**Background**

Fruit growers and small builders move crates, sacks and blocks by hand where a tractor or forklift cannot go: wet orchard rows, narrow gates, unmade site paths. At the end of the trip the load often has to go up to a trailer bed or a scaffold. We sell small machines to such users through farm and site dealers. We need a radio-controlled tracked carrier with a flat platform on a scissor lift. It carries goods, never people. It travels with the platform down and lifts only while standing.

**Goals**

- Carry and lift 300 kg, placed anywhere on the platform.
- Platform at least 1.8 m by 0.95 m, with a 1,200 by 800 mm pallet held against sliding off.
- Platform top no higher than 700 mm when down and at least 1.8 m when up, raised in under 30 s.
- Travel at 2.5 km/h or more, creep under control, turn on the spot and climb 20 degrees fully loaded.
- Work all day away from mains power, and be ready again within minutes of running out.

**Constraints**

- At most 1.25 m wide and 2.4 m long. With the platform down, nothing stands above 1.4 m, because of trellis wires.
- Empty mass under 650 kg, with points to lash it to a trailer.
- Ground clearance of at least 80 mm between the tracks; laden ground pressure below 25 kPa.
- Stable when raised on ground 2 degrees out of level.
- A lost radio signal stops everything. The platform can be lowered without power and blocked for service.
- Rain, mud and dust, 0 to 35 °C.
- 200 machines a year at a middle price. Dealers repair them with ordinary workshop tools.

---

## What the brief comes to in numbers

I assume 560 kg empty, so 860 kg laden, or 8.4 kN. On 20 degrees with a rolling resistance of 0.08, the tracks must pull 8.4 × (0.342 + 0.075) = 3.5 kN. The hardest lifting case is not the centred load but 300 kg at the end of the raised deck: it bends the arms most and tries to tip the machine.

## Lifting high from a low deck

| Choice | Taken | Alternatives, and why they lose |
|---|---|---|
| Lift | one scissor stage, arms 1,900 mm between pins | Two stages for a 1.1 m rise need arms of only about 0.7 m, which leave most of the deck overhanging, and double the joints. |
| Lift drive | three-stage telescopic cylinder | A single-stage cylinder is longer closed than its stroke. Here 794 mm of stroke must fold into 419 mm. |
| Travel drive | diesel, pump, two hydraulic wheel motors | Batteries: each hour of climbing takes 2.7 kWh at the tracks, some 77 kg of lead-acid at 35 Wh/kg, and they recharge slowly. Belts and clutches give poor creep and need actuators for radio control. |

From 2 to 53.5 degrees the arms raise the deck top from 634 to 2,095 mm. The engine sits below, and its tallest part rises between the deck's ribs: the air cleaner tops out at 603 mm, the ribs' undersides at 601.

Raised, the rollers stand 1,130 mm from the fixed hinge, so 800 mm of deck overhangs. With 300 kg at x = 950 over one rail, one roller carries 5.3 kN. Where the reinforcing channel ends, 500 mm down the arm, that bends the 50 × 30 × 4 tube with 5.3 × cos 53.5° × 0.5 = 1.6 kN m, about 245 MPa. S235 would yield, so the scissor is S355. The channel, 900 mm long, covers the middle, where the moment is highest and the pivot hole cuts the tube.

## The cylinder at lift-off

The cylinder's foot is low on the chassis, which keeps it at 56 degrees even with the deck down. Deck and scissor weigh an estimated 95 and 67 kg.

| Stage | Needed, before friction | Given at 53 bar |
|---|---|---|
| 70 mm, at the start | 10.3 kN | 20.4 kN |
| 45 mm, as it begins | 7.2 kN | 8.4 kN |

At lift-off the cylinder pushes up with 8.5 kN against 4.5 kN of weight, so the difference pulls the base rails upward. The rails are therefore channels, whose upper flange holds the rollers down. I bend them from 5 mm plate because the rollers need parallel flanges.

The stages take 2.2 litres. At 6.5 l/min the deck is up in 20 s.

## Not tipping with the load at the end

A sprocket raised clear of the ground would leave the last roller, at x = 270, as the tipping edge. On 3 degrees the empty machine would hold with 184 kg m against the payload's 237, and fall. So the sprocket stands on the track in line with the rollers, at x = 510. Taking an estimated centre of mass at x = -95, z = 673, it now holds with 319 against 165 kg m. A tilt switch bars lifting beyond 3 degrees.

The sprocket therefore carries weight. With the payload at x = 950 the sprockets take 79% of the total, 0.79 × 8.4 / 2 = 3.3 kN a side if the track bridges a hollow, and more with a corner load. Its 12 mm motor plate runs 110 mm up the post and has a toe under the rear beam.

## Driving and steering by oil

Fifteen teeth at 60 mm pitch give a radius of 143 mm.

| Case, each track | Torque |
|---|---|
| 20 degrees, laden | 3.5 kN × 0.143 / 2 = 250 N m |
| Turn on the spot, friction 0.7 | (0.7 × 8.4 × 1.16 / (4 × 0.89) + 0.08 × 8.4 / 2) × 0.143 = 322 N m |
| Motor, rated at 110 bar | 380 N m |
| Parking brake | 500 N m |

At 51 rpm the machine does 2.8 km/h. Both pump sections at 110 bar plus 8 bar of spill take 15.0 N m before losses; the engine gives 16.7. Losses of a tenth would use that up, but the turn needs only 93 bar, so 12.9 N m. Proportional spools provide the creep.

Each roller is a pair of wheels on one axle, in two sealed 6204 bearings behind lip seals. The idler uses the same bearings. Its fork slides in a square tube and an M20 screw tensions the track.

## Pieces for 200 machines a year

This volume pays for saws, laser, press brake and lathe, but not for dies. Castings are limited to the 24 track wheels, where one sand pattern serves 4,800 a year.

| Pieces | Material | Process |
|---|---|---|
| Track and cross beams, guide tubes, fork slides | S355 | sawn, MIG welded |
| Bearers, posts, base and deck tubes, stakes, pallet stops | S235 | sawn, some mitred or drilled |
| Base rails, engine cradle, oil tank, stop post | S235 | laser, bent |
| Deck rails | S355MC | laser, bent |
| Motor plates, cylinder lugs, idler discs | S355 | laser |
| Arms, sleeves, cross tubes | S355 | sawn, drilled; pivot seats reamed after welding |
| Bearing housings, idler hubs | S355 | turned, bored after welding |
| Axles, pins, stub axles, slider rollers | C45 | turned; pins and stubs hard-chromed |
| Track wheels | cast iron | sand cast, turned |
| Sprockets | wear steel 450 HB | laser, welded to turned hubs |
| Control box | DC01 | laser, bent, welded |

Bought: engine, pump, valves, cooler, motors, cylinder, tracks, battery, switches, radio, bearings and dry bushes.

## Hoses, leads and the stop chain

Nothing runs up to the deck. Pressure hoses bend at 90 mm or more. The lift's oil has its own hose to the tank: the empty deck presses it out with as little as 6 bar, and cold oil in cooler and filter could hold that back.

Stop button, key switch and the receiver's stop output are in series with one master relay. Any of them stops the engine, centres the valves and applies the brakes. A proximity switch allows travel only with the deck down.

The stop button stands on a post beyond the deck's rear end, 610 mm above the ground. On the frame's side the lowered deck would leave it just 458 mm, and ISO 13850 asks for at least 600.

## Assembly and service

1. Weld the frames, ream and bore the seats, paint.
2. Fit rollers, motors, sprockets and idlers, then the tracks with the idlers drawn back 48 mm.
3. Fit cooler, valves, battery and control box.
4. Slide the scissor into the rails and pin it; fit tank, engine and cylinder.
5. Slide on the deck and pin it, cap the rails, lay hoses, fill and test.

For service, two 12 mm pins drop through the base rails behind the rollers and block the raised deck. A pull knob lowers it when the engine is dead.

The oil level is read with the deck down. A second deck hatch, held by two M5 screws, opens over the dipstick, which would otherwise come out only with the deck up, so nobody reaches under it.

## Check against the brief

| Target | Verdict |
|---|---|
| 300 kg anywhere | static bending met by calculation: with all of it over one rail at x = 950, that deck rail alone sees 2.94 kN × 750 mm / 11,700 mm³, 188 MPa, at the rollers. With the pin holes that the base rails need, it would see 2.94 kN × 715 mm / 8,460 mm³, about 250 MPa. That is above S235's yield, so the deck rails are S355MC and have no pin holes. At y = 500, outside the rail, the load counts 1.19 times: 224 MPa there and about 287 in the arm, under S355's 355. Fatigue where the arms' channels are welded on, and the rail flanges' bending under the rollers, are still to be worked out |
| Deck 1.8 × 0.95 m, pallet held | met by calculation: 2.0 × 1.1 m, of which 1,870 × 965 mm lie between stops and stakes. The four stakes alone would leave gaps of 1,515 and 965 mm, and the pallet could slide out. A stop 150 mm high between each two leaves 775 + 32 - 35 = 772 mm at most, too little for a pallet 800 mm wide, though one that turns can put a corner over the edge unless it is roped to the stakes. The stops' hold on 20 degrees is to be tested |
| Top 700 mm down, 1.8 m up, 30 s | met: 634 and 2,095 mm, 20 s |
| 2.5 km/h, creep, turn, 20 degrees | speed, turning and pull met by calculation: 2.8 km/h, torques above; creep to be tested. On 20 degrees with the payload at the lower end, x = 950, the machine holds with about 230 kg m against 189, plus 103 for each metre that the load's centre is above the deck: past 0.4 m it tips. To ask the buyer: may the load be kept near the middle on slopes? If not, the tracks must reach further back |
| All-day work, quick restart | refuelled through a deck hatch; hours per tank to be tested |
| 1.25 m wide, 2.4 m long | met: 1,100 mm, and 2,201 mm from the front lashing hooks to the stop button |
| 1.4 m high, deck down | met: 1,204 mm over the stakes, whose height this limits |
| 650 kg, lashing points | 560 kg estimated, to be weighed; four hooks, drawn for only 1 kN each: braking at 0.8 g pulls with 4.4 kN, less friction, so they must be made stronger |
| 80 mm clearance | met: 89 mm under the motor plates |
| 25 kPa | met only with the load near the middle: 8.4 kN over 2 × 180 × 1,160 mm is 20 kPa; missed under one end when the payload stands there. To ask the buyer before release: does the average count? If not, it takes much larger tracks, whose size is still to be worked out; the model doesn't have them |
| Stable on 2 degrees | met by calculation: factor 1.9 at 3 degrees, load at x = 950 and deck height; 1.8 with its centre a metre higher |
| Signal loss, lowering without power, blocking | provided; to be tested |
| Rain, mud, 0 to 35 °C | to be tested; 1.8 kW of estimated loss over the cooler's 38 W/K alone would put the oil 47 K above the air, at 82 °C on the hottest day. Unless tank and hoses shed enough heat, it takes a larger cooler |
| Repair with ordinary tools | to be tested: screws, pins and circlips hold the wearing parts, but bearings and bushes need a press |
| Middle price | not costed; bought units and welding hours must be priced before release |

Weak spots, all to be settled before release:

- The thick first stage has the force to start lifting more than twice the payload; at most about 375 kg reaches full height. That could bend the arms or tip the machine, so until the deck has left its pads, a pressure switch in the valve bank stops the lift above the payload's 27 bar (10.3 kN / 3,848 mm²) plus friction. After that it is bridged, because the thinner stages need more. The friction, and with it the setting, is to be measured.
- The motor supplier must confirm the radial load, which I estimate at 6.5 kN with the payload in a corner.

design.py (build123d, millimetres) builds the pieces and their assembly, and ends with product, the parts list, where each made piece names the folder of its shop programs. Its other words: bodies: what moves as one, the first standing still; joins: how the copies of a body hold; joints: a tree, each at 0 in the pose drawn; loose: taken away before the rest moves; flexible: thin and springy; stops: copies that meet at the end of a range; loops: pins that close a linkage; couples: gears, screws, belts and cables; cables: drawn only; order: each copy with the way it comes from, and how far; show: about six seconds of the product at work; set: formed after fitting; along: threaded on before the wire is fixed; in_place: wound, tied or threaded where it sits; carries: the load of its use; yearly: how many are made in a year; spec: the ratings, loads, sizes and flows of such a product; turn: leaves its place by turning; drives: what moves each axis; tools: tool points with their payload. Part 1 of 4:

FILE: design.py
import math

from build123d import *


# Stock sections: across, high, wall
BEAM = (50, 50, 4)
POST = (50, 50, 3)
GUIDE = (60, 60, 4.5)
STOOL = (50, 25, 3)
BASE_TUBE = (40, 40, 3)
DECK_TUBE = (30, 30, 2)
ARM_TUBE = (30, 50, 4)
MEMBER = (50, 50, 6)
STAKE = (35, 35, 2)
SOCKET = (40, 40, 2)
RAIL, RAIL_R = (63, 40, 5), 5  # channel, bent from plate so that the rollers run on parallel flanges
SLEEVE = (60, 35, 4.5)  # channel; it goes over the arm with 1 mm to spare
FOOT = (40, 40, 4)  # angle
MOUNT_RAIL = (50, 50, 5)  # angle
CORNER = 1.5  # a tube's outside corner radius, in walls
WELD_GAP = 0.2  # round a tube in its hole
CLEAR = {3: 3.4, 5: 5.5, 6: 6.6, 8: 9, 10: 11, 12: 13.5, 16: 16.5}

# Track and running gear
GAUGE = 890
TRACK_W, TRACK_LINKS = 180, 58  # at a pitch of 60
BELT_T, LUG_H, GUIDE_H, CORE_H, CORD_DEPTH = 22, 16, 22, 8, 12
LUG_SHOULDER, LUG_EDGE_H = 60, 4  # the lugs fall away toward the belt's edges
WHEEL_D, WHEEL_W, WHEEL_RIM, WHEEL_WEB, WHEEL_EDGE = 134, 32, 9, 10, 1.5
WHEEL_HUB_D, WHEEL_HUB_L = 38, 12
WHEEL_DRAFT, SPOKES, SPOKE_W = 3, 4, 14
ROLLER_Z = LUG_H + BELT_T + WHEEL_D / 2
ROLLER_X = [-650 + 230 * k for k in range(5)]
TOP_ROLLER_X = -95
HOUSING_D, HOUSING_BORE, HOUSING_L = 60, 40, 88
BEARING_BORE, BEARING_D, BEARING_W, BEARING_RING, BEARING_SPAN = 20, 47, 14, 28.6, 70  # 6204-2RS C3
ROLLER_SEAT, IDLER_SEAT, AXLE_SEAT = BEARING_D, BEARING_D - 0.01, BEARING_BORE + 0.01  # J7 where the outer ring stands, M7 where it turns, k5
BEARING_FLOAT = 0.2  # between each outer ring and its shoulder, so that the nuts can't preload the pair
SEAL_D, SEAL_W = 30, 7  # DIN 3760 AS in the bearing's bore, packed with grease
AXLE_L, AXLE_COLLAR, AXLE_END_D = 168, 26, 19.96
PIN_THREAD, RELIEF_D, RELIEF_W = 16, 13, 4
SPROCKET_X, SPROCKET_T, TEETH = 510, 20, 15
SPROCKET_TIP, SPROCKET_ROOT, SEAT_R, FLANK = 145, 123.2, 13, 25  # the track's cords lie on it at their pitch of 60
SPROCKET_Z = LUG_H + BELT_T + CORE_H + SPROCKET_ROOT  # it stands on the track in line with the rollers, and carries the deck's overhang
HUB_D, HUB_L, HUB_BORE, HUB_BACK = 75, 58, 32, 20
KEY_W, KEY_H, KEY_L, KEY_SHAFT, KEY_HUB = 10, 8, 50, 5, 3.3  # DIN 6885
END_WASHER_D, END_WASHER_T = 50, 6
IDLER_X, IDLER_Z, IDLER_D, IDLER_T = -832, 190, 176, 16
IDLER_HOLES, IDLER_HOLE_D, IDLER_HOLE_R = 10, 22, 62
FORK_T, FORK_REACH, FORK_NOSE, YOKE_H, SLIDE_L = 12, 102, 20, 70, 270
SPACER_L, SPACER_BORE, SPACER_NOSE, SPACER_LEAD = 11, 20.2, 27, 2.5
AXLE_GRIP = BEARING_SPAN + 2 * (SPACER_L + WHEEL_HUB_L)
GUIDE_X, GUIDE_L, GUIDE_END_T, PUSH_T, TENSION_SCREW = -530, 280, 20, 8, 20  # the idler goes back 48 mm to fit a track, and out 20 to take up wear

# Chassis
BEAM_X0, BEAM_X1 = -670, 345
BEAM_Z = ROLLER_Z + HOUSING_D / 2 + BEAM[1] / 2
CROSS_Z = BEAM_Z + BEAM[1]
CROSS_TOP = CROSS_Z + BEAM[1] / 2
GUIDE_Z = BEAM_Z + BEAM[1] / 2 + GUIDE[1] / 2
TOP_ROLLER_Z = BEAM_Z + BEAM[1] / 2 + STOOL[1] + HOUSING_D / 2
STOOL_L = 70
FRONT_X, REAR_X = -620, 320
BEARER_Y = 260
FLOOR_Z = BEAM_Z - BEAM[1] / 2  # the plates that hang under the bearers
FLOOR_W = 550
POST_L, SADDLE_L, SADDLE_MITRE = 170, 200, 30
GUSSET_W, GUSSET_H, GUSSET_LAP, GUSSET_T = 90, 70, 35, 5
MOTOR_Y, MOTOR_PLATE_T, MOTOR_PILOT, MOTOR_PCD = 325, 12, 100, 140  # wheel motor flange
MOTOR_PLATE_UP, MOTOR_PLATE_TOE = 110, 12  # up the post, and under the rear beam, where the last roller's inner wheel passes it
TIE_X, TIE_Z = 620, 188

# Base frame and deck
FRAME_L, FRAME_W, RAIL_TOP = 2000, 766, 535
PIN_Z = RAIL_TOP - RAIL[0] / 2
TUBE_Z = RAIL_TOP - RAIL[0] - BASE_TUBE[1] / 2
RAIL_Y = (FRAME_W - RAIL[1]) / 2
FLANGE_Y = RAIL_Y - (RAIL_R + RAIL[2]) / 2  # the middle of a rail's flat flange
END_X = (FRAME_L - BASE_TUBE[0]) / 2
POST_Y = FRAME_W / 2 - BASE_TUBE[0] - POST[0] / 2
SERVICE_X, SERVICE_D = 969, 30  # the rollers stand behind these holes when the deck is down
LOCK_X, LOCK_D, LOCK_GRIP, LOCK_HOLE, LOCK_CLEAR = 235, 12, 100, 12.2, 16  # pins dropped in behind the rollers block the raised deck for service
CAP_T, CAP_L, CAP_SCREW_Z, CAP_SCREW_Y = 4, 88, 15, 10
RIVET_NUT_HOLE, RIVET_NUT_HEAD, RIVET_NUT_L, RIVET_NUT_THREAD = 7, 0.6, 9.8, 5.5  # M5, as set
HOOK_D, HOOK_R, HOOK_OUT, HOOK_SIDE, HOOK_ALONG, HOOK_BACK = 14, 20, 45, 42, 113, 60
PAD_L, PAD_W, PAD_T, PAD_X = 80, 32, 3, 800
DECK_W, SHEET_T, SHEET_INSET = 1100, 2.5, 5
RIB_PITCH = (FRAME_L - DECK_TUBE[0]) / 4
STRINGER_Y, HEADER_X = 130, -285
STAKE_X, STAKE_H, STAKE_CAP_T, SOCKET_L, SOCKET_UP = 775, 570, 3, 60, 12
STAKE_Y = DECK_W / 2 - DECK_TUBE[0] - SOCKET[0] / 2
STAKE_PIN_Z, STAKE_PIN_D, STAKE_PIN_L, SPLIT_AT = 30, 10, 50, 45.5  # ISO 2341 pin, above the socket's lower end
STAKE_HOLE = STAKE_PIN_D + 0.5
PALLET_STOP_H = 150  # above the sheet; a pallet is 144 high
PALLET_STOP_L = DECK_TUBE[1] + SHEET_T + PALLET_STOP_H - STAKE_CAP_T
PALLET_STOP_X, PALLET_STOP_Y, PALLET_STOP_END = (DECK_TUBE[0] + STAKE[0]) / 2, DECK_W / 2 - DECK_TUBE[0] - STAKE[0] / 2, FRAME_L / 2 - DECK_TUBE[0] - STAKE[0] / 2
PALLET_STOPS = [(PALLET_STOP_X, -PALLET_STOP_Y), (PALLET_STOP_X, PALLET_STOP_Y), (-PALLET_STOP_END, 0), (PALLET_STOP_END, 0)]  # against the edge tubes
SOCKET_FLOOR_T, SOCKET_DRAIN = 3, 14
HATCH_X, HATCH_Y, HATCH_L, HATCH_W, HATCH_GAP = -390, 115, 200, 230, 1.5
HATCH_BAR_Y = 90
OIL_HATCH_X, OIL_HATCH_L, OIL_HATCH_W, OIL_HATCH_BAR_X = -815, 170, 254, 75

# Scissor
ARM, ARM_OVER, ARM_BEVEL, SLEEVE_L = 1900, 26, 25, 900
PIVOT_X, RAISED, LOWERED = -930, 53.5, 2
INNER_Y, OUTER_Y = 238, 300
PIN_D, PIN_PLAY, END_PLAY = 20, 0.08, 0.6  # the hard chrome takes up 0.03 of a pin's play
BUSH_D, BUSH_L = 23, 25
CROSS_TUBE_D, CROSS_TUBE_WALL, CROSS_TUBE_L, TUBE_SEAT = 34, 6, 682, 55
HINGE_BOSS_L, HINGE_BOSS_WALL, HINGE_BOSS_Y = 45, 7.5, 342
BOSS_L, BOSS_Y, THRUST_T = 51, 219, 3
PIN_HEAD_FLATS, PIN_HEAD_T, PIN_END = 30, 8, 26
KEEPER, KEEPER_PLAY = (30, 10, 8), 0.5
SLIDER_D, STUB_COLLAR_D, STUB_COLLAR_T, STUB_L, STUB_IN, STUB_TIGHT = 51.5, 30, 4, 29, 45, 0.03  # the chrome adds as much again
SLIDER_FLANGE_D, SLIDER_FLANGE_T, SLIDER_RECESS, FLANGE_PLAY = 59, 5, 36, 1
CLIP_GROOVE, CLIP_SLOT, CLIP_T, SLIDER_PLAY = 19, 1.3, 1.2, 0.4  # DIN 471
MEMBER_ALONG, EYE_ALONG, EYE_UP = 70, -5, 38  # from the crossing, along and across the inner arms
LUG_T, LUG_R, EYE_W, EYE_PLAY = 12, 22, 40, 1
HEAD_LUG_TOP = 16  # above the pin
FOOT_X, FOOT_Z = 262, 228  # the cylinder's lower pin
BARREL_D, STAGE_D, CLOSED, STROKE = 85, (70, 58, 45), 415, 268

RUN = ARM / 2 * math.cos(math.radians(RAISED))
RISE = ARM / 2 * math.sin(math.radians(RAISED))
CROSSING = Vector(PIVOT_X + RUN, 0, PIN_Z + RISE)
SLIDER_X, TOP_Z = PIVOT_X + 2 * RUN, PIN_Z + 2 * RISE
DECK_Z = TOP_Z + RAIL[0] / 2 + DECK_TUBE[1] / 2
SHEET_Z = DECK_Z + DECK_TUBE[1] / 2
SOCKET_Z = SHEET_Z + SHEET_T + SOCKET_UP - SOCKET_L
STAKE_L = STAKE_H - STAKE_CAP_T + SOCKET_L - SOCKET_UP
OUTER = Pos(CROSSING) * Rot(0, -RAISED, 0)  # x runs up the arms, z is their upper side
INNER = Pos(CROSSING) * Rot(0, 0, 180) * Rot(0, -RAISED, 0)
CYLINDER_FOOT, CYLINDER_EYE = Vector(FOOT_X, 0, FOOT_Z), (INNER * Pos(EYE_ALONG, 0, EYE_UP)).position
CYLINDER_WAY = (CYLINDER_EYE - CYLINDER_FOOT).normalized()
STAGE_OUT = ((CYLINDER_EYE - CYLINDER_FOOT).length - CLOSED) / 3
HINGE_GRIP = 2 * (HINGE_BOSS_Y + HINGE_BOSS_L)
CROSSING_GRIP = 2 * BOSS_L + THRUST_T
CYLINDER_GRIP = EYE_W + 2 * (EYE_PLAY + LUG_T)

# Engine, hydraulics and electrics
ENGINE_X, CRANK_H = -215, 155  # the face that the shaft leaves
MOUNT_Z = FLOOR_Z - 10  # the mount rails hang below the bearers, so that the engine has room to shake under the loaded deck
CRANK_Z = MOUNT_Z + CRANK_H
ENGINE_FEET = [(x, y) for x in (-185, -45) for y in (-122, 122)]
ENGINE_PLATE_X, ENGINE_PLATE_L, ENGINE_PLATE_T, ENGINE_PLATE_R, CRADLE_Y, WING_Y = -330, 220, 6, 8, 168, 220
BUFFER_X, BUFFER_Y, BUFFER_D, BUFFER_H = 85, 205, 40, 30  # the engine bounces on them at 19 Hz and runs at 60
BUFFER_PLATE, BUFFER_STUD, BUFFER_NUT, BUFFER_BUSH = 2, 23, 8, 12.48  # M8
WING_Z = MOUNT_Z + MOUNT_RAIL[2] + BUFFER_H
EXHAUST_D, EXHAUST_WALL, EXHAUST_R, EXHAUST_Y, EXHAUST_LAP = 35, 1.5, 70, -120, 35
EXHAUST_TOP, EXHAUST_KNEE, EXHAUST_TURN, EXHAUST_TAIL = 170, -105, 45, 85  # from the crankshaft
STAY_W, STAY_T, LAGGING_BORE, LAGGING_T, LAGGING_L = 22, 3, 34, 5, 185
BELL_L, BELL_PCD, BELL_FLANGE, BELL_PILOT, BELL_SPIGOT = 100, 146, 10, 110, 4
PUMP_HOLES = [(y, z) for y in (-28, 28) for z in (-36.5, 36.5)]  # group 1 flange, 30 mm pilot
PUMP_W, PUMP_FLANGE, PUMP_OUT, PUMP_IN = 70, 12, (30, 100), 70
PORT, TANK_PORT = 18, 27  # ISO 9974 ports
PORT_PITCH, PORT_L = {PORT: 1.5, TANK_PORT: 2}, {PORT: 12, TANK_PORT: 16}
END_L, ELBOW_H, ELBOW_L, HOSE_D, SUCTION_D, SUCTION_BORE = 55, 38, 45, 16, 29, 19
SUCTION_ELBOW_H, SUCTION_ELBOW_L = 45, 60
HOSE_R, SUCTION_R = 90, 125  # the least bends of EN 857 1SC DN10 and SAE 100R4 DN19
VALVE_X, VALVE_Y, SHELF_Z = 10, -220, 260
VALVE_L, VALVE_W, VALVE_H, VALVE_EAR = 240, 90, 74, 10
VALVE_HOLES = [(x, y) for x in (-133, 133) for y in (-30, 30)]
VALVE_SIDE_PORTS, VALVE_PORT_Z, LOWERING_X = (-100, -55), 45, 104
VALVE_TOP_PORTS = [(-100, 15), (-62, -15)]
VALVE_END_PORTS = [(y, z) for z in (58, 27) for y in (-16, 16)]
LIFT_RETURN_Z = 27  # the lift section's own tank port, in the bank's front end
PRESSURE_X, PRESSURE_Z, PRESSURE_L = 62.5, 40, 50  # the lift's pressure switch
SPOOL_X, COIL_PLUG_Y, COIL_PLUG_Z = (-20, 35, 90), 62, 140
SHELF_L, SHELF_W, SHELF_H, SHELF_T, SHELF_R = 300, 118, 115, 5, 6
COOLER_X, COOLER_Y, COOLER, COOLER_CORE_H, COOLER_TAP = 118, -4, (200, 190, 85), 45, 14
COOLER_HOLES = [(x, y) for x in (-86, 86) for y in (-81, 81)]
MOTOR_PORTS, MOTOR_BLOCK_TOP = [(-18, -128), (18, -92)], 97
BATTERY_X, BATTERY, BATTERY_PLAY = 128, (196, 128, 200), 0.5  # the largest such case
BATTERY_PAD, PAD_SQUEEZE, POLE_D = (170, 28, 10), 3.2, 18
BATTERY_Y = BEARER_Y - (POST[0] + BATTERY[1]) / 2  # against the bearer
STOP_L, STOP_BAR = 150, (5, 20)
BATTERY_PLATE_L, BATTERY_PLATE_T, STRAP_W, STRAP_T, STRAP_R, STRAP_FOOT = 290, 4, 30, 3, 4, 38
STRAP_BOLT_X = BATTERY[0] / 2 + STRAP_FOOT - 12
TANK_X, TANK_Y, TANK_L, TANK_W, TANK_H, TANK_T, TANK_R, TANK_LIP = -818, 107, 275, 270, 200, 3, 3, 4
TANK_Z = CROSS_TOP + DECK_TUBE[1]  # its floor, inside
TANK_BEARER_Y, TANK_BEARER_X0, TANK_FOOT_L, TANK_BOLT_X, CRUSH_D = 157, -990, 220, 85, 14
TANK_BOSS_D, TANK_BOSS_L, TANK_BOSS_SPIGOT = 42, 18, 36
SUCTION, DRAIN, RETURN, FILLER = (88, 35), (-70, -60), (80, 115), (3, -71)
LIFT_RETURN, ADAPTOR_HEAD, ADAPTOR_BORE = (-90, 85), 10, 12  # in the tank's back, on the return's side of the baffle
OIL_LEVELS = (161, 176)  # the dipstick's marks, read with the deck down; the raised lift takes 30 mm, and both returns stay under the oil
BAFFLE_L, BAFFLE_H, STRAINER_HEAD, STRAINER_L = 185, 150, 25, 180
NECK_D, NECK_WALL, NECK_L, NECK_THREAD = 48, 5, 90, 18
PANEL_X, PANEL_Y, PANEL_W, PANEL_H, PANEL_T, SWITCH_HOLE = -985, -68, 56, 115, 5, 22.3
KEY_DOWN, ISOLATOR_DOWN, SWITCH_DEEP, ISOLATOR_STUD = 28, 80, 45, 11
HANGER_X, HANGER_Y, HANGER_L, HANGER_W, HANGER_T = -900, -170, 180, 120, 4
LAMP_X, RECEIVER_X, RECEIVER_Y, HANGER_SCREW_Y, HANGER_TAP = -925, -842, -195, 22, 14
UNDER_TUBE = TUBE_Z - BASE_TUBE[1] / 2
BOX_X, BOX_Z = END_X - BASE_TUBE[0] / 2, 362  # rear lower edge
BOX_L, BOX_W, BOX_H, BOX_T, BOX_R, BOX_SLOPE = 205, 580, 100, 2, 2, 50
BOX_BOLT_Y, LEDGE, LEDGE_L, LID_SCREW_X, LID_LIP = (-220, 0, 220), (20, 8), 180, 70, 14
GASKET_W, GASKET_T, GASKET_GAP, LID_OVER = 8, 6, 4, 8  # the lid seats on the ledges, which stand this gap above the rim
LID_Z = BOX_H + GASKET_GAP
LID_BAR_L = 520  # between the ledges
STOP_AT = (-100, 58)  # the stop cable's gland
TILT_AT, TILT_SCREW_Y, TILT_FLANGE, TILT_D, TILT_H = (-35, 120), 28, 2, 40, 35
SENSOR_X, SENSOR_Y, SENSOR_D, SENSOR_L, SENSOR_GAP, SENSOR_NUT = 100, -307, 18, 60, 5, (24, 4)  # the deck-down switch, under the left outer arm
SENSOR_TAB, SENSOR_TAB_Z = (40, 53, 4), 461
BRACKET_X, BRACKET_L, BRACKET_OUT, BRACKET_LIP, BRACKET_TOP, BRACKET_T, BRACKET_R = 790, 220, 104, 60, 490, 4, 4
BRACKET_KNOB, BRACKET_SOCKET = (-5, -70), (-75, -68)  # along it and below its top
STOP_POST_Y, STOP_POST_OUT, STOP_POST_LAP, STOP_POST_W, STOP_POST_T, STOP_POST_R = 110, 110, 35, 80, 6, 8
STOP_POST_H, STOP_UP = 202, 178  # above the rear tube's underside; the button is 610 above the ground
BRACKET_PIN_X, BRACKET_PIN_Y, JUMP_D, JUMP_STUD = (-40, 32), 62, 35, 9
BOARD_X, BOARD_Y, BOARD, BOARD_HOLES, STANDOFF_H, STANDOFF_D = -80, -110, (110, 270, 1.6), (98, 129), 8, 4.2
TERMINAL_X, TERMINAL_H, STOP_TERMINAL, TILT_TERMINAL = -38, 12, (20, 126), (49, -20)  # on the board
TERMINAL_Y = {name: 40 * k - 120 for k, name in enumerate(("supply", "valves", "engine", "lamp", "receiver", "deck", "key"))}
GLAND_Y, GLAND_Z, GLAND_HOLE = [BOARD_Y + y for y in TERMINAL_Y.values()], 70, 20.2
LOOM_Y, LOOM_Z = BEAM[0] / 2 - POST_Y + 6, {"deck": 403, "supply": 412, "engine": 422, "lamp": 430, "receiver": 440, "key": 450}  # along the saddles
LOOM_CLIP, LOOM_CLIP_R, LOOM_CLIP_OUT, LOOM_CLIP_Z, JUMP_CLIP_DOWN = (3, 20), 4, 16, (365, 398, 460), 50

# P-clips for the earth lead, which runs along the floor to the isolator
P_CLIP_D = 10  # diameter of the cable, pipe or hose that it holds
P_CLIP_W = 12  # width of the steel band
P_CLIP_T = 0.8  # thickness of the band
P_CLIP_LINER = 1.5  # thickness of the rubber under the band
P_CLIP_BEND = 1.5  # inner radius of the upper leg's bend
P_CLIP_HOLE = 5.3  # screw hole
P_CLIP_HX = 13.0  # from the bundle's axis to the screw
P_CLIP_END = 19.0  # from the bundle's axis to the legs' end
P_CLIP_RUN = 5.34  # straight rubber on the lower leg
P_CLIP_ARC = 285  # how far the rubber goes round the loop
P_CLIP_WIDE = 14.4  # width over the rubber
P_CLIP_AXIS = P_CLIP_T + P_CLIP_LINER + P_CLIP_D / 2  # above the face that it is screwed to
GUTTER_X, P_CLIP_Y, SHELF_CLIP_X, SHELF_CLIP_Z = 255, 70, -100, 195
GUTTER_Y, GUTTER_Z = P_CLIP_AXIS - BEARER_Y - POST[0] / 2, FLOOR_Z + P_CLIP_AXIS
BEND = 3.5  # a cable's radius, in diameters

ON_Z = (Align.CENTER, Align.CENTER, Align.MIN)
UNDER_Z = (Align.CENTER, Align.CENTER, Align.MAX)
BOTH = (-1, 1)


# ---------------------------------------------------------------- stock and shared sketches
def tube_section(section):
    """A square or flat tube, seen along x."""
    w, h, wall = section
    with BuildSketch(Plane.YZ) as sketch:
        RectangleRounded(w, h, CORNER * wall)
        RectangleRounded(w - 2 * wall, h - 2 * wall, (CORNER - 1) * wall, mode=Mode.SUBTRACT)
    return sketch.sketch


def channel_section(section):
    """A channel, seen along x: its back lies on z = 0 and its flanges point up."""
    w, h, wall = section
    with BuildSketch(Plane.YZ) as sketch:
        Rectangle(w, h, align=(Align.CENTER, Align.MIN))
        with Locations((0, wall)):
            Rectangle(w - 2 * wall, h, align=(Align.CENTER, Align.MIN), mode=Mode.SUBTRACT)
    return sketch.sketch


def sawn_tube(section, length, mitre=0):
    """A length of tube along x; mitres leave it longest on its +y side."""
    with BuildPart() as tube:
        extrude(tube_section(section), amount=length / 2 + section[0] * bool(mitre), both=True)
        for end in BOTH if mitre else ():
            way = (end * math.cos(math.radians(mitre)), -math.sin(math.radians(mitre)), 0)
            split(bisect_by=Plane((end * length / 2, 0, 0), z_dir=way), keep=Keep.BOTTOM)
    return tube.part


def half_section(*points):
    """The half section of a turned piece, as (radius, z)."""
    with BuildSketch(Plane.XZ) as sketch:
        with BuildLine():
            Polyline(*points, close=True)
        make_face()
    return sketch.sketch


def strip_section(points, thickness, radius):
    """A bent strip seen along y, from the (x, z) corners of its middle line."""
    with BuildSketch(Plane.XZ) as sketch:
        with BuildLine():
            FilletPolyline(*points, radius=radius + thickness / 2)
        trace(line_width=thickness)
    return sketch.sketch


def threaded_end(shoulder, tip, way=1):
    """Half section of an M16 end, from the relief at its shoulder to its tip."""
    r, root = PIN_THREAD / 2, RELIEF_D / 2
    points = [(root, shoulder), (root, shoulder + RELIEF_W), (r, shoulder + RELIEF_W), (r, tip - 1.5), (r - 1.5, tip), (0, tip)]
    return [(x, way * z) for x, z in points]


def facing(place, way, x=None):
    """The place of a piece whose z axis points that way."""
    return Plane(place, x_dir=x, z_dir=way).location


# ---------------------------------------------------------------- track
TRACK_WHEELS = [  # x, z and the radius of the belt's inner face, clockwise from the sprocket
    (SPROCKET_X, SPROCKET_Z, SPROCKET_ROOT + CORE_H),
    (ROLLER_X[0], ROLLER_Z, WHEEL_D / 2),
    (IDLER_X, IDLER_Z, IDLER_D / 2 + CORE_H - 1),  # it presses into the rubber over the cores
    (TOP_ROLLER_X, TOP_ROLLER_Z, WHEEL_D / 2),
]


def track_line(depth):
    """The closed line that lies so deep in the belt, starting where it meets the sprocket."""
    pairs = list(zip(TRACK_WHEELS, TRACK_WHEELS[1:] + TRACK_WHEELS[:1]))
    leave = [math.atan2(b[1] - a[1], b[0] - a[0]) + math.acos((a[2] - b[2]) / math.dist(a[:2], b[:2])) for a, b in pairs]
    rim = lambda wheel, angle: (wheel[0] + (wheel[2] + depth) * math.cos(angle), wheel[1] + (wheel[2] + depth) * math.sin(angle))
    edges = []
    for k, (wheel, following) in enumerate(pairs):
        wrap = (leave[k - 1] - leave[k]) % math.tau
        edges.append(Edge.make_three_point_arc(rim(wheel, leave[k - 1]), rim(wheel, leave[k] + wrap / 2), rim(wheel, leave[k])))
        edges.append(Edge.make_line(rim(wheel, leave[k]), rim(following, leave[k])))
    return edges


def track_links():
    """A plane on the belt's inner face at each core: x along the belt, z outward."""
    edges, links = track_line(CORD_DEPTH), []
    pitch = sum(e.length for e in edges) / TRACK_LINKS
    for k in range(TRACK_LINKS):
        along = k * pitch
        for edge in edges:
            if along <= edge.length:
                break
            along -= edge.length
        point, way = edge @ (along / edge.length), edge % (along / edge.length)
        out = Vector(-way.Y, 0, way.X)
        links.append(Plane(Vector(point.X, 0, point.Y) - out * CORD_DEPTH, x_dir=(way.X, 0, way.Y), z_dir=out))
    return links


def make_track():
    """Rubber track 180 x 60 x 58: steel cores with guide horns, sprocket holes between them, two rows of lugs."""
    links = [link.location for link in track_links()]
    band = lambda depth: Plane.XZ * Face(Wire(track_line(depth)))
    with BuildPart() as lugs:
        for side in BOTH:
            for y, lead, height in ((16, -5, LUG_H + 1), (LUG_SHOULDER, 1, LUG_H + 1), (TRACK_W / 2 - 1, 5, LUG_EDGE_H)):
                with BuildSketch(Plane.XZ.offset(side * y)):
                    with Locations((lead, BELT_T - 5)):
                        Trapezoid(42, height + 5, 72, align=(Align.CENTER, Align.MIN))
            loft(ruled=True)
    with BuildPart() as core:
        for side in BOTH:
            with BuildSketch(Plane.XY.offset(2)), Locations((0, side * 22)):
                Rectangle(26, 18)
            with BuildSketch(Plane.XY.offset(-GUIDE_H)), Locations((0, side * 20)):
                Rectangle(14, 8)
            loft()
        with Locations((0, 0, 10 - CORE_H)):
            Cylinder(10, 36, rotation=(90, 0, 0))
    with BuildPart() as track:
        extrude(band(BELT_T), amount=TRACK_W / 2, both=True)
        extrude(band(0), amount=TRACK_W / 2, both=True, mode=Mode.SUBTRACT)
        add([link * solid for link in links for solid in lugs.solids() + core.solids()])
        between = [facing((a.position + b.position) / 2, a.z_axis.direction + b.z_axis.direction, (0, 1, 0)) for a, b in zip(links, links[1:] + links[:1])]
        with Locations(*between):
            Box(26, 33, 3 * BELT_T, mode=Mode.SUBTRACT)
        extrude(band(BELT_T + LUG_H), amount=TRACK_W, both=True, mode=Mode.INTERSECT)
    return track.part


# ---------------------------------------------------------------- running gear
def housing_outline(d):
    """The seat of one bearing and its seal, from its shoulder to its mouth."""
    seat, shoulder, end = d / 2, BEARING_SPAN / 2 - BEARING_W - BEARING_FLOAT, HOUSING_L / 2
    return [(HOUSING_BORE / 2, shoulder), (seat, shoulder), (seat, end - 0.8), (seat + 0.5, end)]


def bored_housing(d):
    half = [*housing_outline(d), (HOUSING_D / 2, HOUSING_L / 2)]
    with BuildPart() as housing:
        revolve(half_section(*half, *[(x, -z) for x, z in reversed(half)]), Axis.Z)
    return housing.part


def make_bearing_housing():
    return bored_housing(ROLLER_SEAT)


def make_idler_hub():
    return bored_housing(IDLER_SEAT)


def axle_outline():
    """From the collar between the bearings outward: bearing seat, wheel seat, thread."""
    collar, seat, shoulder = BEARING_SPAN / 2 - BEARING_W, BEARING_SPAN / 2, AXLE_GRIP / 2 - 1
    return [(AXLE_COLLAR / 2, collar), (AXLE_SEAT / 2, collar), (AXLE_SEAT / 2, seat - 1), (AXLE_END_D / 2, seat),
            (AXLE_END_D / 2, shoulder - 0.5), (AXLE_END_D / 2 - 0.5, shoulder), *threaded_end(shoulder, AXLE_L / 2)]


def make_axle():
    half = axle_outline()
    with BuildPart() as axle:
        revolve(half_section(*half, *[(x, -z) for x, z in reversed(half)]), Axis.Z)
    return axle.part


def wheel_window():
    with BuildSketch() as windows:
        Circle(WHEEL_D / 2 - WHEEL_RIM - 5)
        Circle(WHEEL_HUB_D / 2 + 5, mode=Mode.SUBTRACT)
        with PolarLocations(WHEEL_D / 4, SPOKES):
            Rectangle(WHEEL_D / 2, SPOKE_W, mode=Mode.SUBTRACT)
        fillet(windows.vertices(), 6)
    return windows.sketch


def wheel_recess(side):
    """Half section of the drafted ring between hub and rim, on one side of the web."""
    floor, slope = side * WHEEL_WEB / 2, WHEEL_W * math.tan(math.radians(WHEEL_DRAFT))
    hub, rim, mouth = WHEEL_HUB_D / 2, WHEEL_D / 2 - WHEEL_RIM, floor + side * WHEEL_W
    with BuildSketch(Plane.XZ) as recess:
        with BuildLine():
            FilletPolyline((hub - slope, mouth), (hub, floor), (rim, floor), (rim + slope, mouth), radius=3)
            Line((rim + slope, mouth), (hub - slope, mouth))
        make_face()
    return recess.sketch


def cored_wheel(outline):
    """The wheel's outline with the recesses and windows that the sand forms."""
    with BuildPart() as wheel:
        revolve(half_section(*outline), Axis.Z)
        for side in BOTH:
            revolve(wheel_recess(side), Axis.Z, mode=Mode.SUBTRACT)
            extrude(wheel_window(), amount=side * WHEEL_WEB, taper=-WHEEL_DRAFT, mode=Mode.SUBTRACT)
    return wheel.part


def make_track_wheel():
    """Grey iron, the same on both sides of z = 0."""
    r, bore, hub, rim = WHEEL_D / 2, BEARING_BORE / 2, WHEEL_HUB_L / 2, WHEEL_W / 2
    half = [(bore, hub - 0.5), (bore + 0.5, hub), (WHEEL_HUB_D, hub), (WHEEL_HUB_D, rim), (r - WHEEL_EDGE, rim), (r, rim - WHEEL_EDGE)]
    return cored_wheel([*half, *[(x, -z) for x, z in reversed(half)]])


def make_sprocket():
    seat = SPROCKET_ROOT + SEAT_R
    sin, cos = math.sin(math.radians(FLANK)), math.cos(math.radians(FLANK))
    with BuildSketch() as gap:
        with BuildLine():
            x, y = seat - SEAT_R * sin, SEAT_R * cos
            ThreePointArc((x, y), (SPROCKET_ROOT, 0), (x, -y))
            Polyline((x, -y), (x + 20 * cos, -y - 20 * sin), (x + 20 * cos, y + 20 * sin), (x, y))
        make_face()
    with BuildPart() as sprocket:
        with BuildSketch() as plate:
            Circle(SPROCKET_TIP)
            with PolarLocations(0, TEETH):
                add(gap.sketch, mode=Mode.SUBTRACT)
            fillet(plate.vertices().filter_by(lambda v: math.hypot(v.X, v.Y) > SPROCKET_TIP - 0.1), 6)
            Circle((HUB_D + WELD_GAP) / 2, mode=Mode.SUBTRACT)
        extrude(amount=SPROCKET_T)
    return sprocket.part


def make_sprocket_hub():
    with BuildPart() as hub:
        Cylinder(HUB_D / 2, HUB_L, align=ON_Z)
        Cylinder(HUB_BORE / 2, HUB_L, align=ON_Z, mode=Mode.SUBTRACT)
        chamfer(hub.edges().filter_by(GeomType.CIRCLE), 1)
        Box(HUB_BORE / 2 + KEY_HUB, KEY_W, HUB_L, align=(Align.MIN, Align.CENTER, Align.MIN), mode=Mode.SUBTRACT)
    return hub.part


def make_end_washer():
    with BuildPart() as washer:
        Cylinder(END_WASHER_D / 2, END_WASHER_T, align=ON_Z)
        Hole(CLEAR[10] / 2)
    return washer.part


def make_idler_disc():
    with BuildPart() as disc:
        Cylinder(IDLER_D / 2, IDLER_T, align=ON_Z)
        Hole((HOUSING_D + WELD_GAP) / 2)
        with PolarLocations(IDLER_HOLE_R, IDLER_HOLES):
            Hole(IDLER_HOLE_D / 2)
    return disc.part


def make_idler_spacer():
    """The wheels have it too. Its nose bears on the inner ring alone, and the seal's lips run on its outside."""
    bore, r = SPACER_BORE / 2, SEAL_D / 2
    with BuildPart() as spacer:
        revolve(half_section((bore, 0), (SPACER_NOSE / 2, 0), (r, SPACER_LEAD), (r, SPACER_L), (bore, SPACER_L)), Axis.Z)
    return spacer.part


def make_fork_arm():
    """The axle lies at the origin."""
    up = GUIDE_Z - IDLER_Z
    with BuildPart() as arm:
        with BuildSketch() as plate:
            Polygon((-FORK_NOSE, -22), (FORK_NOSE, -22), (FORK_REACH, up - 28), (FORK_REACH, up + 28), (FORK_NOSE, 22), (-FORK_NOSE, 22), align=None)
            fillet(plate.vertices().group_by(Axis.X)[0], 6)
            SlotCenterPoint((-FORK_NOSE, 0), (0, 0), BEARING_BORE + 0.3, mode=Mode.SUBTRACT)
        extrude(amount=FORK_T)
    return arm.part


def make_fork_yoke():
    with BuildPart() as yoke:
        with BuildSketch():
            RectangleRounded(AXLE_GRIP + 14, YOKE_H, 4)
        extrude(amount=FORK_T)
    return yoke.part


def make_fork_slide():
    return sawn_tube(BEAM, SLIDE_L)


def make_push_plate():  # closes the slide for the tension screw
    with BuildPart() as plate:
        with BuildSketch():
            RectangleRounded(BEAM[0] - 6, BEAM[1] - 6, 4)
        extrude(amount=PUSH_T)
    return plate.part


def make_guide_tube():
    return sawn_tube(GUIDE, GUIDE_L)


def make_guide_end():
    with BuildPart() as end:
        with BuildSketch():
            RectangleRounded(GUIDE[0] - 4, GUIDE[1] - 4, 5)
        extrude(amount=GUIDE_END_T)
        Hole(TENSION_SCREW / 2)
    return end.part


# ---------------------------------------------------------------- chassis
def make_track_beam():
    return sawn_tube(BEAM, BEAM_X1 - BEAM_X0)


def make_roller_stool():
    return sawn_tube(STOOL, STOOL_L)


def make_front_beam():
    return sawn_tube(BEAM, GAUGE - GUIDE[0])


def make_rear_beam():
    return sawn_tube(BEAM, GAUGE + BEAM[0])


def make_lug_beam():  # doubles the rear beam under the cylinder
    return sawn_tube(BEAM, 2 * BEARER_Y - POST[0])


def make_bearer():
    return sawn_tube(POST, BEAM_X1 - BEAM_X0)


def make_post():
    return sawn_tube(POST, POST_L)


def make_saddle():
    return sawn_tube(POST, SADDLE_L, SADDLE_MITRE)


def make_gusset():
    """It laps post and beam, whose inner corner is the origin."""
    with BuildPart() as gusset:
        with BuildSketch() as outline:
            Polygon((-GUSSET_LAP, -GUSSET_LAP), (GUSSET_W, -GUSSET_LAP), (GUSSET_W, 0), (0, GUSSET_H), (-GUSSET_LAP, GUSSET_H), align=None)
            fillet(outline.vertices(), 4)
        extrude(amount=GUSSET_T)
    return gusset.part


def make_tie_tube():
    return sawn_tube(BASE_TUBE, 2 * MOTOR_Y)


def make_motor_plate():
    """The motor's axis is the origin. The sprocket's share of the weight goes into the post, and through a toe under the rear beam."""
    back, tail, tie = BEAM_X1 - SPROCKET_X, TIE_X - SPROCKET_X + 28, TIE_Z - SPROCKET_Z
    toe, under, top = back - BEAM[0], CROSS_TOP - BEAM[1] - SPROCKET_Z, CROSS_TOP + MOTOR_PLATE_UP - SPROCKET_Z
    with BuildPart() as plate:
        with BuildSketch() as outline:
            Polygon((back, under), (toe, under), (toe, under - MOTOR_PLATE_TOE), (-70, -80), (75, -80), (tail, tie - 30), (tail, tie + 28), (75, 80), (-70, 80), (back, top), align=None)
            fillet(outline.vertices().filter_by(lambda v: v.X > back + 1), 20)
            fillet(outline.vertices().filter_by(lambda v: v.X < back + 1 and v.Y < top - 1), 5)
        extrude(amount=MOTOR_PLATE_T)
        Hole(MOTOR_PILOT / 2 + 0.15)
        with PolarLocations(MOTOR_PCD / 2, 4, 45):
            Hole(12 / 2)
    return plate.part


def engine_plate_line():
    """A cradle: the engine stands on z = 0, and the wings lie on the rubber buffers."""
    floor, wing = -ENGINE_PLATE_T / 2, WING_Z - MOUNT_Z + ENGINE_PLATE_T / 2
    return [(-WING_Y, wing), (-CRADLE_Y, wing), (-CRADLE_Y, floor), (CRADLE_Y, floor), (CRADLE_Y, wing), (WING_Y, wing)]


def make_engine_plate():
    with BuildPart() as plate:
        extrude(strip_section(engine_plate_line(), ENGINE_PLATE_T, ENGINE_PLATE_R), amount=ENGINE_PLATE_L / 2, both=True)
        with Locations(*[(y, ENGINE_PLATE_X - ENGINE_X - x) for x, y in ENGINE_FEET]):
            Hole(CLEAR[10] / 2)
        with GridLocations(2 * BUFFER_Y, 2 * BUFFER_X, 2, 2):
            Hole(CLEAR[8] / 2)
    return plate.part


def drilled_angle(section, length, holes):
    """A length of angle along x, with holes for M8 in its lying leg."""
    w, h, wall = section
    with BuildPart() as angle:
        with BuildSketch(Plane.YZ):
            Rectangle(w, wall, align=Align.MIN)
            Rectangle(wall, h, align=Align.MIN)
        extrude(amount=length / 2, both=True)
        with Locations(*holes):
            Hole(CLEAR[8] / 2)
    return angle.part


def make_mount_rail():  # along a bearer, under two of the engine's buffers
    return drilled_angle(MOUNT_RAIL, ENGINE_PLATE_L, [(side * BUFFER_X, BEARER_Y - POST[0] / 2 - BUFFER_Y) for side in BOTH])


def make_battery_plate():
    with BuildPart() as plate:
        with BuildSketch():
            RectangleRounded(BATTERY_PLATE_L, FLOOR_W, 8)
            with Locations((COOLER_X - BATTERY_X, COOLER_Y)):
                RectangleRounded(COOLER[0] - 30, COOLER[1] - 30, 40, mode=Mode.SUBTRACT)  # the cooler's air leaves here
                with Locations(*COOLER_HOLES):
                    Circle(CLEAR[8] / 2, mode=Mode.SUBTRACT)
            with Locations(*[(side * STRAP_BOLT_X, BATTERY_Y) for side in BOTH]):
                Circle(CLEAR[8] / 2, mode=Mode.SUBTRACT)
            with Locations((GUTTER_X - BATTERY_X - P_CLIP_HX, P_CLIP_Y)):
                Circle(CLEAR[5] / 2, mode=Mode.SUBTRACT)
        extrude(amount=BATTERY_PLATE_T)
    return plate.part


def make_battery_stop():
    with BuildPart() as stop:
        Box(STOP_L, *STOP_BAR)
    return stop.part


def strap_line():
    x, z, t = (BATTERY[0] + BATTERY_PLAY + STRAP_T) / 2, BATTERY[2] + BATTERY_PAD[2] - PAD_SQUEEZE + STRAP_T / 2, STRAP_T / 2
    return [(-BATTERY[0] / 2 - STRAP_FOOT, t), (-x, t), (-x, z), (x, z), (x, t), (BATTERY[0] / 2 + STRAP_FOOT, t)]


def make_battery_strap():
    with BuildPart() as strap:
        extrude(strip_section(strap_line(), STRAP_T, STRAP_R), amount=STRAP_W / 2, both=True)
        with GridLocations(2 * STRAP_BOLT_X, 0, 2, 1):
            Hole(CLEAR[8] / 2)
    return strap.part


def make_battery_pad():  # firm sponge, which takes up the battery's height
    with BuildPart() as pad:
        with BuildSketch():
            RectangleRounded(*BATTERY_PAD[:2], 4)
        extrude(amount=BATTERY_PAD[2])
    return pad.part


def clip_line():
    """From the post's face, which is x = 0, out and up past the loom."""
    x, (foot, step, top) = LOOM_CLIP[0] / 2, LOOM_CLIP_Z
    return [(x, 0), (x, step - foot), (x + LOOM_CLIP_OUT, step - foot), (x + LOOM_CLIP_OUT, top - foot)]


def make_loom_clip():
    with BuildPart() as clip:
        extrude(strip_section(clip_line(), LOOM_CLIP[0], LOOM_CLIP_R), amount=LOOM_CLIP[1] / 2, both=True)
    return clip.part


def shelf_line():
    return [(-SHELF_T / 2, -SHELF_H), (-SHELF_T / 2, -SHELF_T / 2), (SHELF_W, -SHELF_T / 2)]


SHELF_HOLES = [(VALVE_Y + y + BEARER_Y + POST[0] / 2, x) for x, y in VALVE_HOLES]


def make_valve_shelf():
    with BuildPart() as shelf:
        extrude(strip_section(shelf_line(), SHELF_T, SHELF_R), amount=SHELF_L / 2, both=True)
        with Locations(*SHELF_HOLES):
            Hole(CLEAR[8] / 2)
        with BuildSketch(Plane.YZ), Locations((VALVE_X - SHELF_CLIP_X, SHELF_CLIP_Z + P_CLIP_HX - SHELF_Z)):
            Circle(CLEAR[5] / 2)
        extrude(amount=SHELF_T, both=True, mode=Mode.SUBTRACT)
    return shelf.part


def make_foot_lug():
    """The pin is the origin."""
    x, top = REAR_X - BEAM[0] / 2 - FOOT_X, CROSS_TOP - FOOT_Z - 6
    with BuildPart() as lug:
        with BuildSketch() as outline:
            Polygon((-LUG_R, LUG_R), (-LUG_R, -LUG_R), (x - 12, top - 88), (x, top - 88), (x, top), (LUG_R, top), (LUG_R, LUG_R), align=None)
            fillet(outline.vertices().group_by(Axis.Y)[-1], LUG_R - 4)
            Circle(PIN_D / 2, mode=Mode.SUBTRACT)
        extrude(amount=LUG_T)
    return lug.part


def make_tank_bearer():
    length = FRONT_X + BEAM[0] / 2 - TANK_BEARER_X0
    with BuildPart() as bearer:
        add(sawn_tube(DECK_TUBE, length))
        with Locations(*[(TANK_X - TANK_BEARER_X0 - length / 2 + side * TANK_BOLT_X, 0) for side in BOTH]):
            Hole((CRUSH_D + WELD_GAP) / 2)
    return bearer.part


def crush_sleeve(length):
    """Welded flush in a tube, it carries a bolt's clamping force from wall to wall."""
    with BuildPart() as sleeve:
        Cylinder(CRUSH_D / 2, length, align=UNDER_Z)
        Hole(CLEAR[8] / 2)
    return sleeve.part


def make_crush_sleeve():  # for the tank's bolts
    return crush_sleeve(DECK_TUBE[1])


def make_box_sleeve():
    return crush_sleeve(BASE_TUBE[0])


def make_tank_guard():
    return sawn_tube(DECK_TUBE, 2 * TANK_BEARER_Y - DECK_TUBE[0])


# ---------------------------------------------------------------- base frame
def make_side_tube():
    with BuildPart() as tube:
        add(sawn_tube(BASE_TUBE, FRAME_L - BASE_TUBE[0], 45))
        with Locations((LOCK_X, FLANGE_Y - RAIL_Y)):
            Hole(LOCK_CLEAR / 2)
    return tube.part


def make_front_tube():
    return sawn_tube(BASE_TUBE, FRAME_W - BASE_TUBE[0], 45)


CAP_SCREWS = [side * RAIL_Y + end * CAP_SCREW_Y for side in BOTH for end in BOTH]


def make_rear_tube():
    with BuildPart() as tube:
        add(make_front_tube())
        with BuildSketch(Plane.XZ.offset(-BASE_TUBE[0] / 2)):
            with Locations(*[(x, BASE_TUBE[1] / 2 - CAP_SCREW_Z) for x in CAP_SCREWS]):
                Circle(RIVET_NUT_HOLE / 2)
        extrude(amount=BASE_TUBE[2], mode=Mode.SUBTRACT)
        with Locations(Plane.XZ), Locations(*[(x, 0) for x in BOX_BOLT_Y]):
            Hole((CRUSH_D + WELD_GAP) / 2)
    return tube.part


def rail_line():
    x, back = (RAIL[0] - RAIL[2]) / 2, RAIL[2] / 2
    return [(-x, RAIL[1]), (-x, back), (x, back), (x, RAIL[1])]


def make_deck_rail():
    """One channel serves left and right. It lies along y, its back on z = 0."""
    with BuildPart() as rail:
        extrude(strip_section(rail_line(), RAIL[2], RAIL_R), amount=FRAME_L / 2, both=True)
        with Locations((0, PIVOT_X)):
            Hole((CROSS_TUBE_D + WELD_GAP) / 2)
        with Locations((0, SERVICE_X)):
            Hole(SERVICE_D / 2)
    return rail.part


def make_base_rail():  # the lock pins drop through its flanges
    with BuildPart() as rail:
        add(make_deck_rail())
        with Locations(Plane.YZ), Locations((LOCK_X, FRAME_W / 2 - FLANGE_Y)):
            Hole(LOCK_HOLE / 2)
    return rail.part


def make_rail_plug():
    """Its +x side follows the rail's back."""
    with BuildPart() as plug:
        with BuildSketch() as outline:
            Rectangle(RAIL[1] - 2, RAIL[0] - 2)
            fillet(outline.vertices().group_by(Axis.X)[0], 2)
            fillet(outline.vertices().group_by(Axis.X)[-1], RAIL_R + 2)
        extrude(amount=CAP_T)
    return plug.part


def make_rail_cap():
    """Screwed on once the rollers are in the rail; the origin lies between its screws."""
    with BuildPart() as cap:
        with BuildSketch():
            with Locations((0, RAIL[0] + CAP_SCREW_Z - CAP_L / 2)):
                RectangleRounded(RAIL[1], CAP_L, 2)
            with GridLocations(2 * CAP_SCREW_Y, 0, 2, 1):
                Circle(CLEAR[5] / 2, mode=Mode.SUBTRACT)
        extrude(amount=CAP_T)
    return cap.part


def make_hinge_boss():
    with BuildPart() as boss:
        Cylinder(CROSS_TUBE_D / 2, HINGE_BOSS_L, align=ON_Z)
        Hole(PIN_D / 2)
    return boss.part


def hook_line():
    """Round the frame's corner, which is the origin."""
    return [(0, -HOOK_ALONG), (HOOK_OUT, -HOOK_ALONG), (HOOK_OUT, HOOK_SIDE), (-HOOK_BACK, HOOK_SIDE), (-HOOK_BACK, 0)]


def make_lashing_hook():
    """Ties the machine down for transport, 1 kN each in any direction. The load is roped to the stakes, which rise with it."""
    with BuildPart() as hook:
        with BuildLine():
            FilletPolyline(*hook_line(), radius=HOOK_R)
        with BuildSketch(Plane((*hook_line()[0], 0), z_dir=(1, 0, 0))):
            Circle(HOOK_D / 2)
        sweep()
    return hook.part


def make_rest_pad():
    with BuildPart() as pad:
        with BuildSketch():
            RectangleRounded(PAD_L, PAD_W, 4)
        extrude(amount=PAD_T)
    return pad.part


def make_switch_panel():
    with BuildPart() as panel:
        with BuildSketch() as outline:
            Rectangle(PANEL_W, PANEL_H, align=(Align.CENTER, Align.MAX))
            fillet(outline.vertices().group_by(Axis.Y)[0], 24)
            with Locations((0, -KEY_DOWN), (0, -ISOLATOR_DOWN)):
                Circle(SWITCH_HOLE / 2, mode=Mode.SUBTRACT)
        extrude(amount=PANEL_T)
    return panel.part


def make_lamp_hanger():
    with BuildPart() as hanger:
        with BuildSketch():
            RectangleRounded(HANGER_L, HANGER_W, 8)
            with Locations((LAMP_X - HANGER_X, 0), (RECEIVER_X - HANGER_X, RECEIVER_Y - HANGER_Y)), GridLocations(0, 2 * HANGER_SCREW_Y, 1, 2):
                Circle(CLEAR[5] / 2, mode=Mode.SUBTRACT)
        extrude(amount=HANGER_T)
    return hanger.part


def make_sensor_tab():  # the sensor is the origin
    with BuildPart() as tab:
        with BuildSketch() as outline:
            with Locations((0, BASE_TUBE[0] - FRAME_W / 2 - SENSOR_Y)):
                Rectangle(*SENSOR_TAB[:2], align=(Align.CENTER, Align.MIN))
            fillet(outline.vertices().group_by(Axis.Y)[-1], 12)
            Circle(SENSOR_D / 2 + 0.25, mode=Mode.SUBTRACT)
        extrude(amount=SENSOR_TAB[2])
    return tab.part


def stop_post_line():
    """From under the rear tube, whose outer lower edge is the origin, out past the deck's end and up."""
    x, t = STOP_POST_OUT - STOP_POST_T / 2, STOP_POST_T / 2
    return [(-STOP_POST_LAP, -t), (x, -t), (x, STOP_POST_H)]


def make_stop_post():
    with BuildPart() as post:
        extrude(strip_section(stop_post_line(), STOP_POST_T, STOP_POST_R), amount=STOP_POST_W / 2, both=True)
        fillet(post.edges().filter_by(Axis.X).group_by(Axis.Z)[-1], 12)
        with Locations(Plane.YZ), Locations((0, STOP_UP)):
            Hole(SWITCH_HOLE / 2)
    return post.part


def bracket_line():
    """From the rail's back, which is x = 0, out, down and in again."""
    x, t = BRACKET_OUT - BRACKET_T / 2, BRACKET_T / 2
    return [(0, -t), (x, -t), (x, t - LOCK_GRIP), (BRACKET_OUT - BRACKET_LIP, t - LOCK_GRIP)]

def make_service_bracket():  # outside the scissor's sweep: lowering knob, jump-start socket and the two lock pins
    with BuildPart() as bracket:
        extrude(strip_section(bracket_line(), BRACKET_T, BRACKET_R), amount=BRACKET_L / 2, both=True)
        with Locations(Plane.YZ):
            for (along, z), d in ((BRACKET_KNOB, SWITCH_HOLE), (BRACKET_SOCKET, JUMP_D + 0.3)):
                with Locations((-along, z)):
                    Hole(d / 2)
        with Locations(*[(BRACKET_PIN_Y, -along) for along in BRACKET_PIN_X]):
            Hole(LOCK_HOLE / 2)
    return bracket.part


# ---------------------------------------------------------------- scissor
def make_arm():
    """The bevelled ends keep the corners under the deck's ribs as the arm swings."""
    end, way = ARM / 2 + ARM_OVER, Vector(math.cos(math.radians(ARM_BEVEL)), 0, math.sin(math.radians(ARM_BEVEL)))
    with BuildPart() as arm:
        extrude(tube_section(ARM_TUBE), amount=end + ARM_TUBE[1], both=True)
        for side in BOTH:
            split(bisect_by=Plane((side * end, 0, 0), z_dir=way * side), keep=Keep.BOTTOM)
        with Locations(Plane.XZ), GridLocations(ARM / 2, 0, 3, 1):
            Hole((CROSS_TUBE_D + WELD_GAP) / 2)
    return arm.part


def make_arm_sleeve():
    with BuildPart() as sleeve:
        extrude(channel_section(SLEEVE), amount=SLEEVE_L / 2, both=True)
        Hole((CROSS_TUBE_D + WELD_GAP) / 2)
    return sleeve.part


def make_cross_tube():
    """Its seats take bushes at the fixed end of a frame and stub axles at the moving end."""
    end, seat, bore = CROSS_TUBE_L / 2, BUSH_D / 2, CROSS_TUBE_D / 2 - CROSS_TUBE_WALL
    half = [(bore, end - TUBE_SEAT), (seat, end - TUBE_SEAT), (seat, end - 0.5), (seat + 0.5, end), (CROSS_TUBE_D / 2, end)]
    with BuildPart() as tube:
        revolve(half_section(*half, *[(x, -z) for x, z in reversed(half)]), Axis.Z)
    return tube.part


def make_crossing_boss():
    with BuildPart() as boss:
        Cylinder(CROSS_TUBE_D / 2, BOSS_L, align=ON_Z)
        Hole(BUSH_D / 2)
        chamfer(boss.edges().filter_by(GeomType.CIRCLE).filter_by(lambda e: e.radius < BUSH_D / 2 + 1), 0.5)
    return boss.part


def make_cross_member():
    return sawn_tube(MEMBER, 2 * INNER_Y + ARM_TUBE[0])


def make_head_lug():
    """The pin is the origin; the notch takes the cross member's lower corner. The low top edge clears the deck's middle rib as the arms bow at lift-off."""
    face, under = MEMBER_ALONG - MEMBER[0] / 2 - EYE_ALONG, SLEEVE[0] / 2 - EYE_UP
    with BuildPart() as lug:
        with BuildSketch():
            Polygon((0, HEAD_LUG_TOP), (0, -LUG_R), (face + 40, -LUG_R), (face + 40, under), (face, under), (face, HEAD_LUG_TOP), align=None)
            Circle(LUG_R)
            Circle(PIN_D / 2, mode=Mode.SUBTRACT)
        extrude(amount=LUG_T)
    return lug.part


def hinge_pin_outline():
    r, shoulder = (PIN_D - PIN_PLAY) / 2, HINGE_GRIP / 2
    return [(r, shoulder - 0.5), (r - 0.5, shoulder), *threaded_end(shoulder, HINGE_GRIP / 2 + PIN_END)]


def make_hinge_pin():
    half = hinge_pin_outline()
    with BuildPart() as pin:
        revolve(half_section(*half, *[(x, -z) for x, z in reversed(half)]), Axis.Z)
    return pin.part


def headed_pin_outline(grip):
    """The head bears on z = 0; the nut tightens on the shoulder and leaves the joint free."""
    r, flat, corner = (PIN_D - PIN_PLAY) / 2, PIN_HEAD_FLATS / 2 - 0.5, PIN_HEAD_FLATS / 2 + 3
    return [(0, -PIN_HEAD_T), (flat, -PIN_HEAD_T), (corner, 2 - PIN_HEAD_T), (corner, 0), (r, 0), (r, grip - 0.2), (r - 0.2, grip), *threaded_end(grip, grip + PIN_END)]


def headed_pin(grip):
    """Turned from hexagon bar, so that a spanner holds it."""
    with BuildPart() as pin:
        with BuildSketch(Plane.XY.offset(-PIN_HEAD_T)):
            RegularPolygon(PIN_HEAD_FLATS / 2, 6, major_radius=False)
        extrude(amount=PIN_HEAD_T + grip + PIN_END)
        revolve(half_section(*headed_pin_outline(grip)), Axis.Z, mode=Mode.INTERSECT)
    return pin.part


def make_crossing_pin():
    return headed_pin(CROSSING_GRIP + END_PLAY)


def make_cylinder_pin():
    return headed_pin(CYLINDER_GRIP + END_PLAY)


def make_pin_keeper():  # beside a flat of the cylinder pin's head, so that the pin turns in the eye's bush and not in the lugs
    with BuildPart() as keeper:
        Box(*KEEPER)
    return keeper.part


CLIP_AT = STUB_COLLAR_T + BUSH_L + 2 * SLIDER_PLAY


def stub_outline():
    """The collar bears on the cross tube's end at z = 0."""
    shank, collar, r, tip = (BUSH_D + STUB_TIGHT) / 2, STUB_COLLAR_D / 2, (PIN_D - PIN_PLAY) / 2, STUB_COLLAR_T + STUB_L
    return [(0, -STUB_IN), (shank - 0.5, -STUB_IN), (shank, 2 - STUB_IN), (shank, 0), (collar, 0), (collar, STUB_COLLAR_T), (r, STUB_COLLAR_T), (r, CLIP_AT),
            (CLIP_GROOVE / 2, CLIP_AT), (CLIP_GROOVE / 2, CLIP_AT + CLIP_SLOT), (r, CLIP_AT + CLIP_SLOT), (r, tip - 0.5), (r - 0.5, tip), (0, tip)]


def make_stub_axle():
    with BuildPart() as stub:
        revolve(half_section(*stub_outline()), Axis.Z)
    return stub.part


SLIDER_Y = CROSS_TUBE_L / 2 + STUB_COLLAR_T + SLIDER_PLAY
SLIDER_FLANGE_AT = FRAME_W / 2 - RAIL[1] - FLANGE_PLAY - SLIDER_Y


def slider_outline():
    """From the bore's outer end over tread and flange, and back through the recess, whose floor bears on the stub's collar at z = 0."""
    seat, r, flange, recess, back = BUSH_D / 2, SLIDER_D / 2, SLIDER_FLANGE_D / 2, SLIDER_RECESS / 2, SLIDER_FLANGE_AT - SLIDER_FLANGE_T
    return [(seat, BUSH_L - 0.5), (seat + 0.5, BUSH_L), (r - 0.5, BUSH_L), (r, BUSH_L - 0.5), (r, SLIDER_FLANGE_AT), (flange - 0.5, SLIDER_FLANGE_AT), (flange, SLIDER_FLANGE_AT - 0.5),
            (flange, back + 0.5), (flange - 0.5, back), (recess + 0.5, back), (recess, back + 0.5), (recess, 0), (seat + 0.5, 0), (seat, 0.5)]


def make_slider_roller():  # its flange runs along the rail's edges and guides the scissor sideways all the way
    with BuildPart() as roller:
        revolve(half_section(*slider_outline()), Axis.Z)
    return roller.part


# ---------------------------------------------------------------- deck
def make_deck_side():
    return sawn_tube(DECK_TUBE, FRAME_L - DECK_TUBE[0], 45)


def make_deck_front():
    return sawn_tube(DECK_TUBE, DECK_W - DECK_TUBE[0], 45)


def make_deck_rear():
    with BuildPart() as tube:
        add(make_deck_front())
        with BuildSketch(Plane.XZ.offset(-DECK_TUBE[0] / 2)), Locations(*[(x, 0) for x in CAP_SCREWS]):
            Circle(RIVET_NUT_HOLE / 2)
        extrude(amount=DECK_TUBE[2], mode=Mode.SUBTRACT)
    return tube.part


def make_deck_rib():
    return sawn_tube(DECK_TUBE, DECK_W - 2 * DECK_TUBE[0])


def make_deck_stringer():
    return sawn_tube(DECK_TUBE, RIB_PITCH - DECK_TUBE[0])


def make_hatch_header():
    return sawn_tube(DECK_TUBE, FRAME_W)
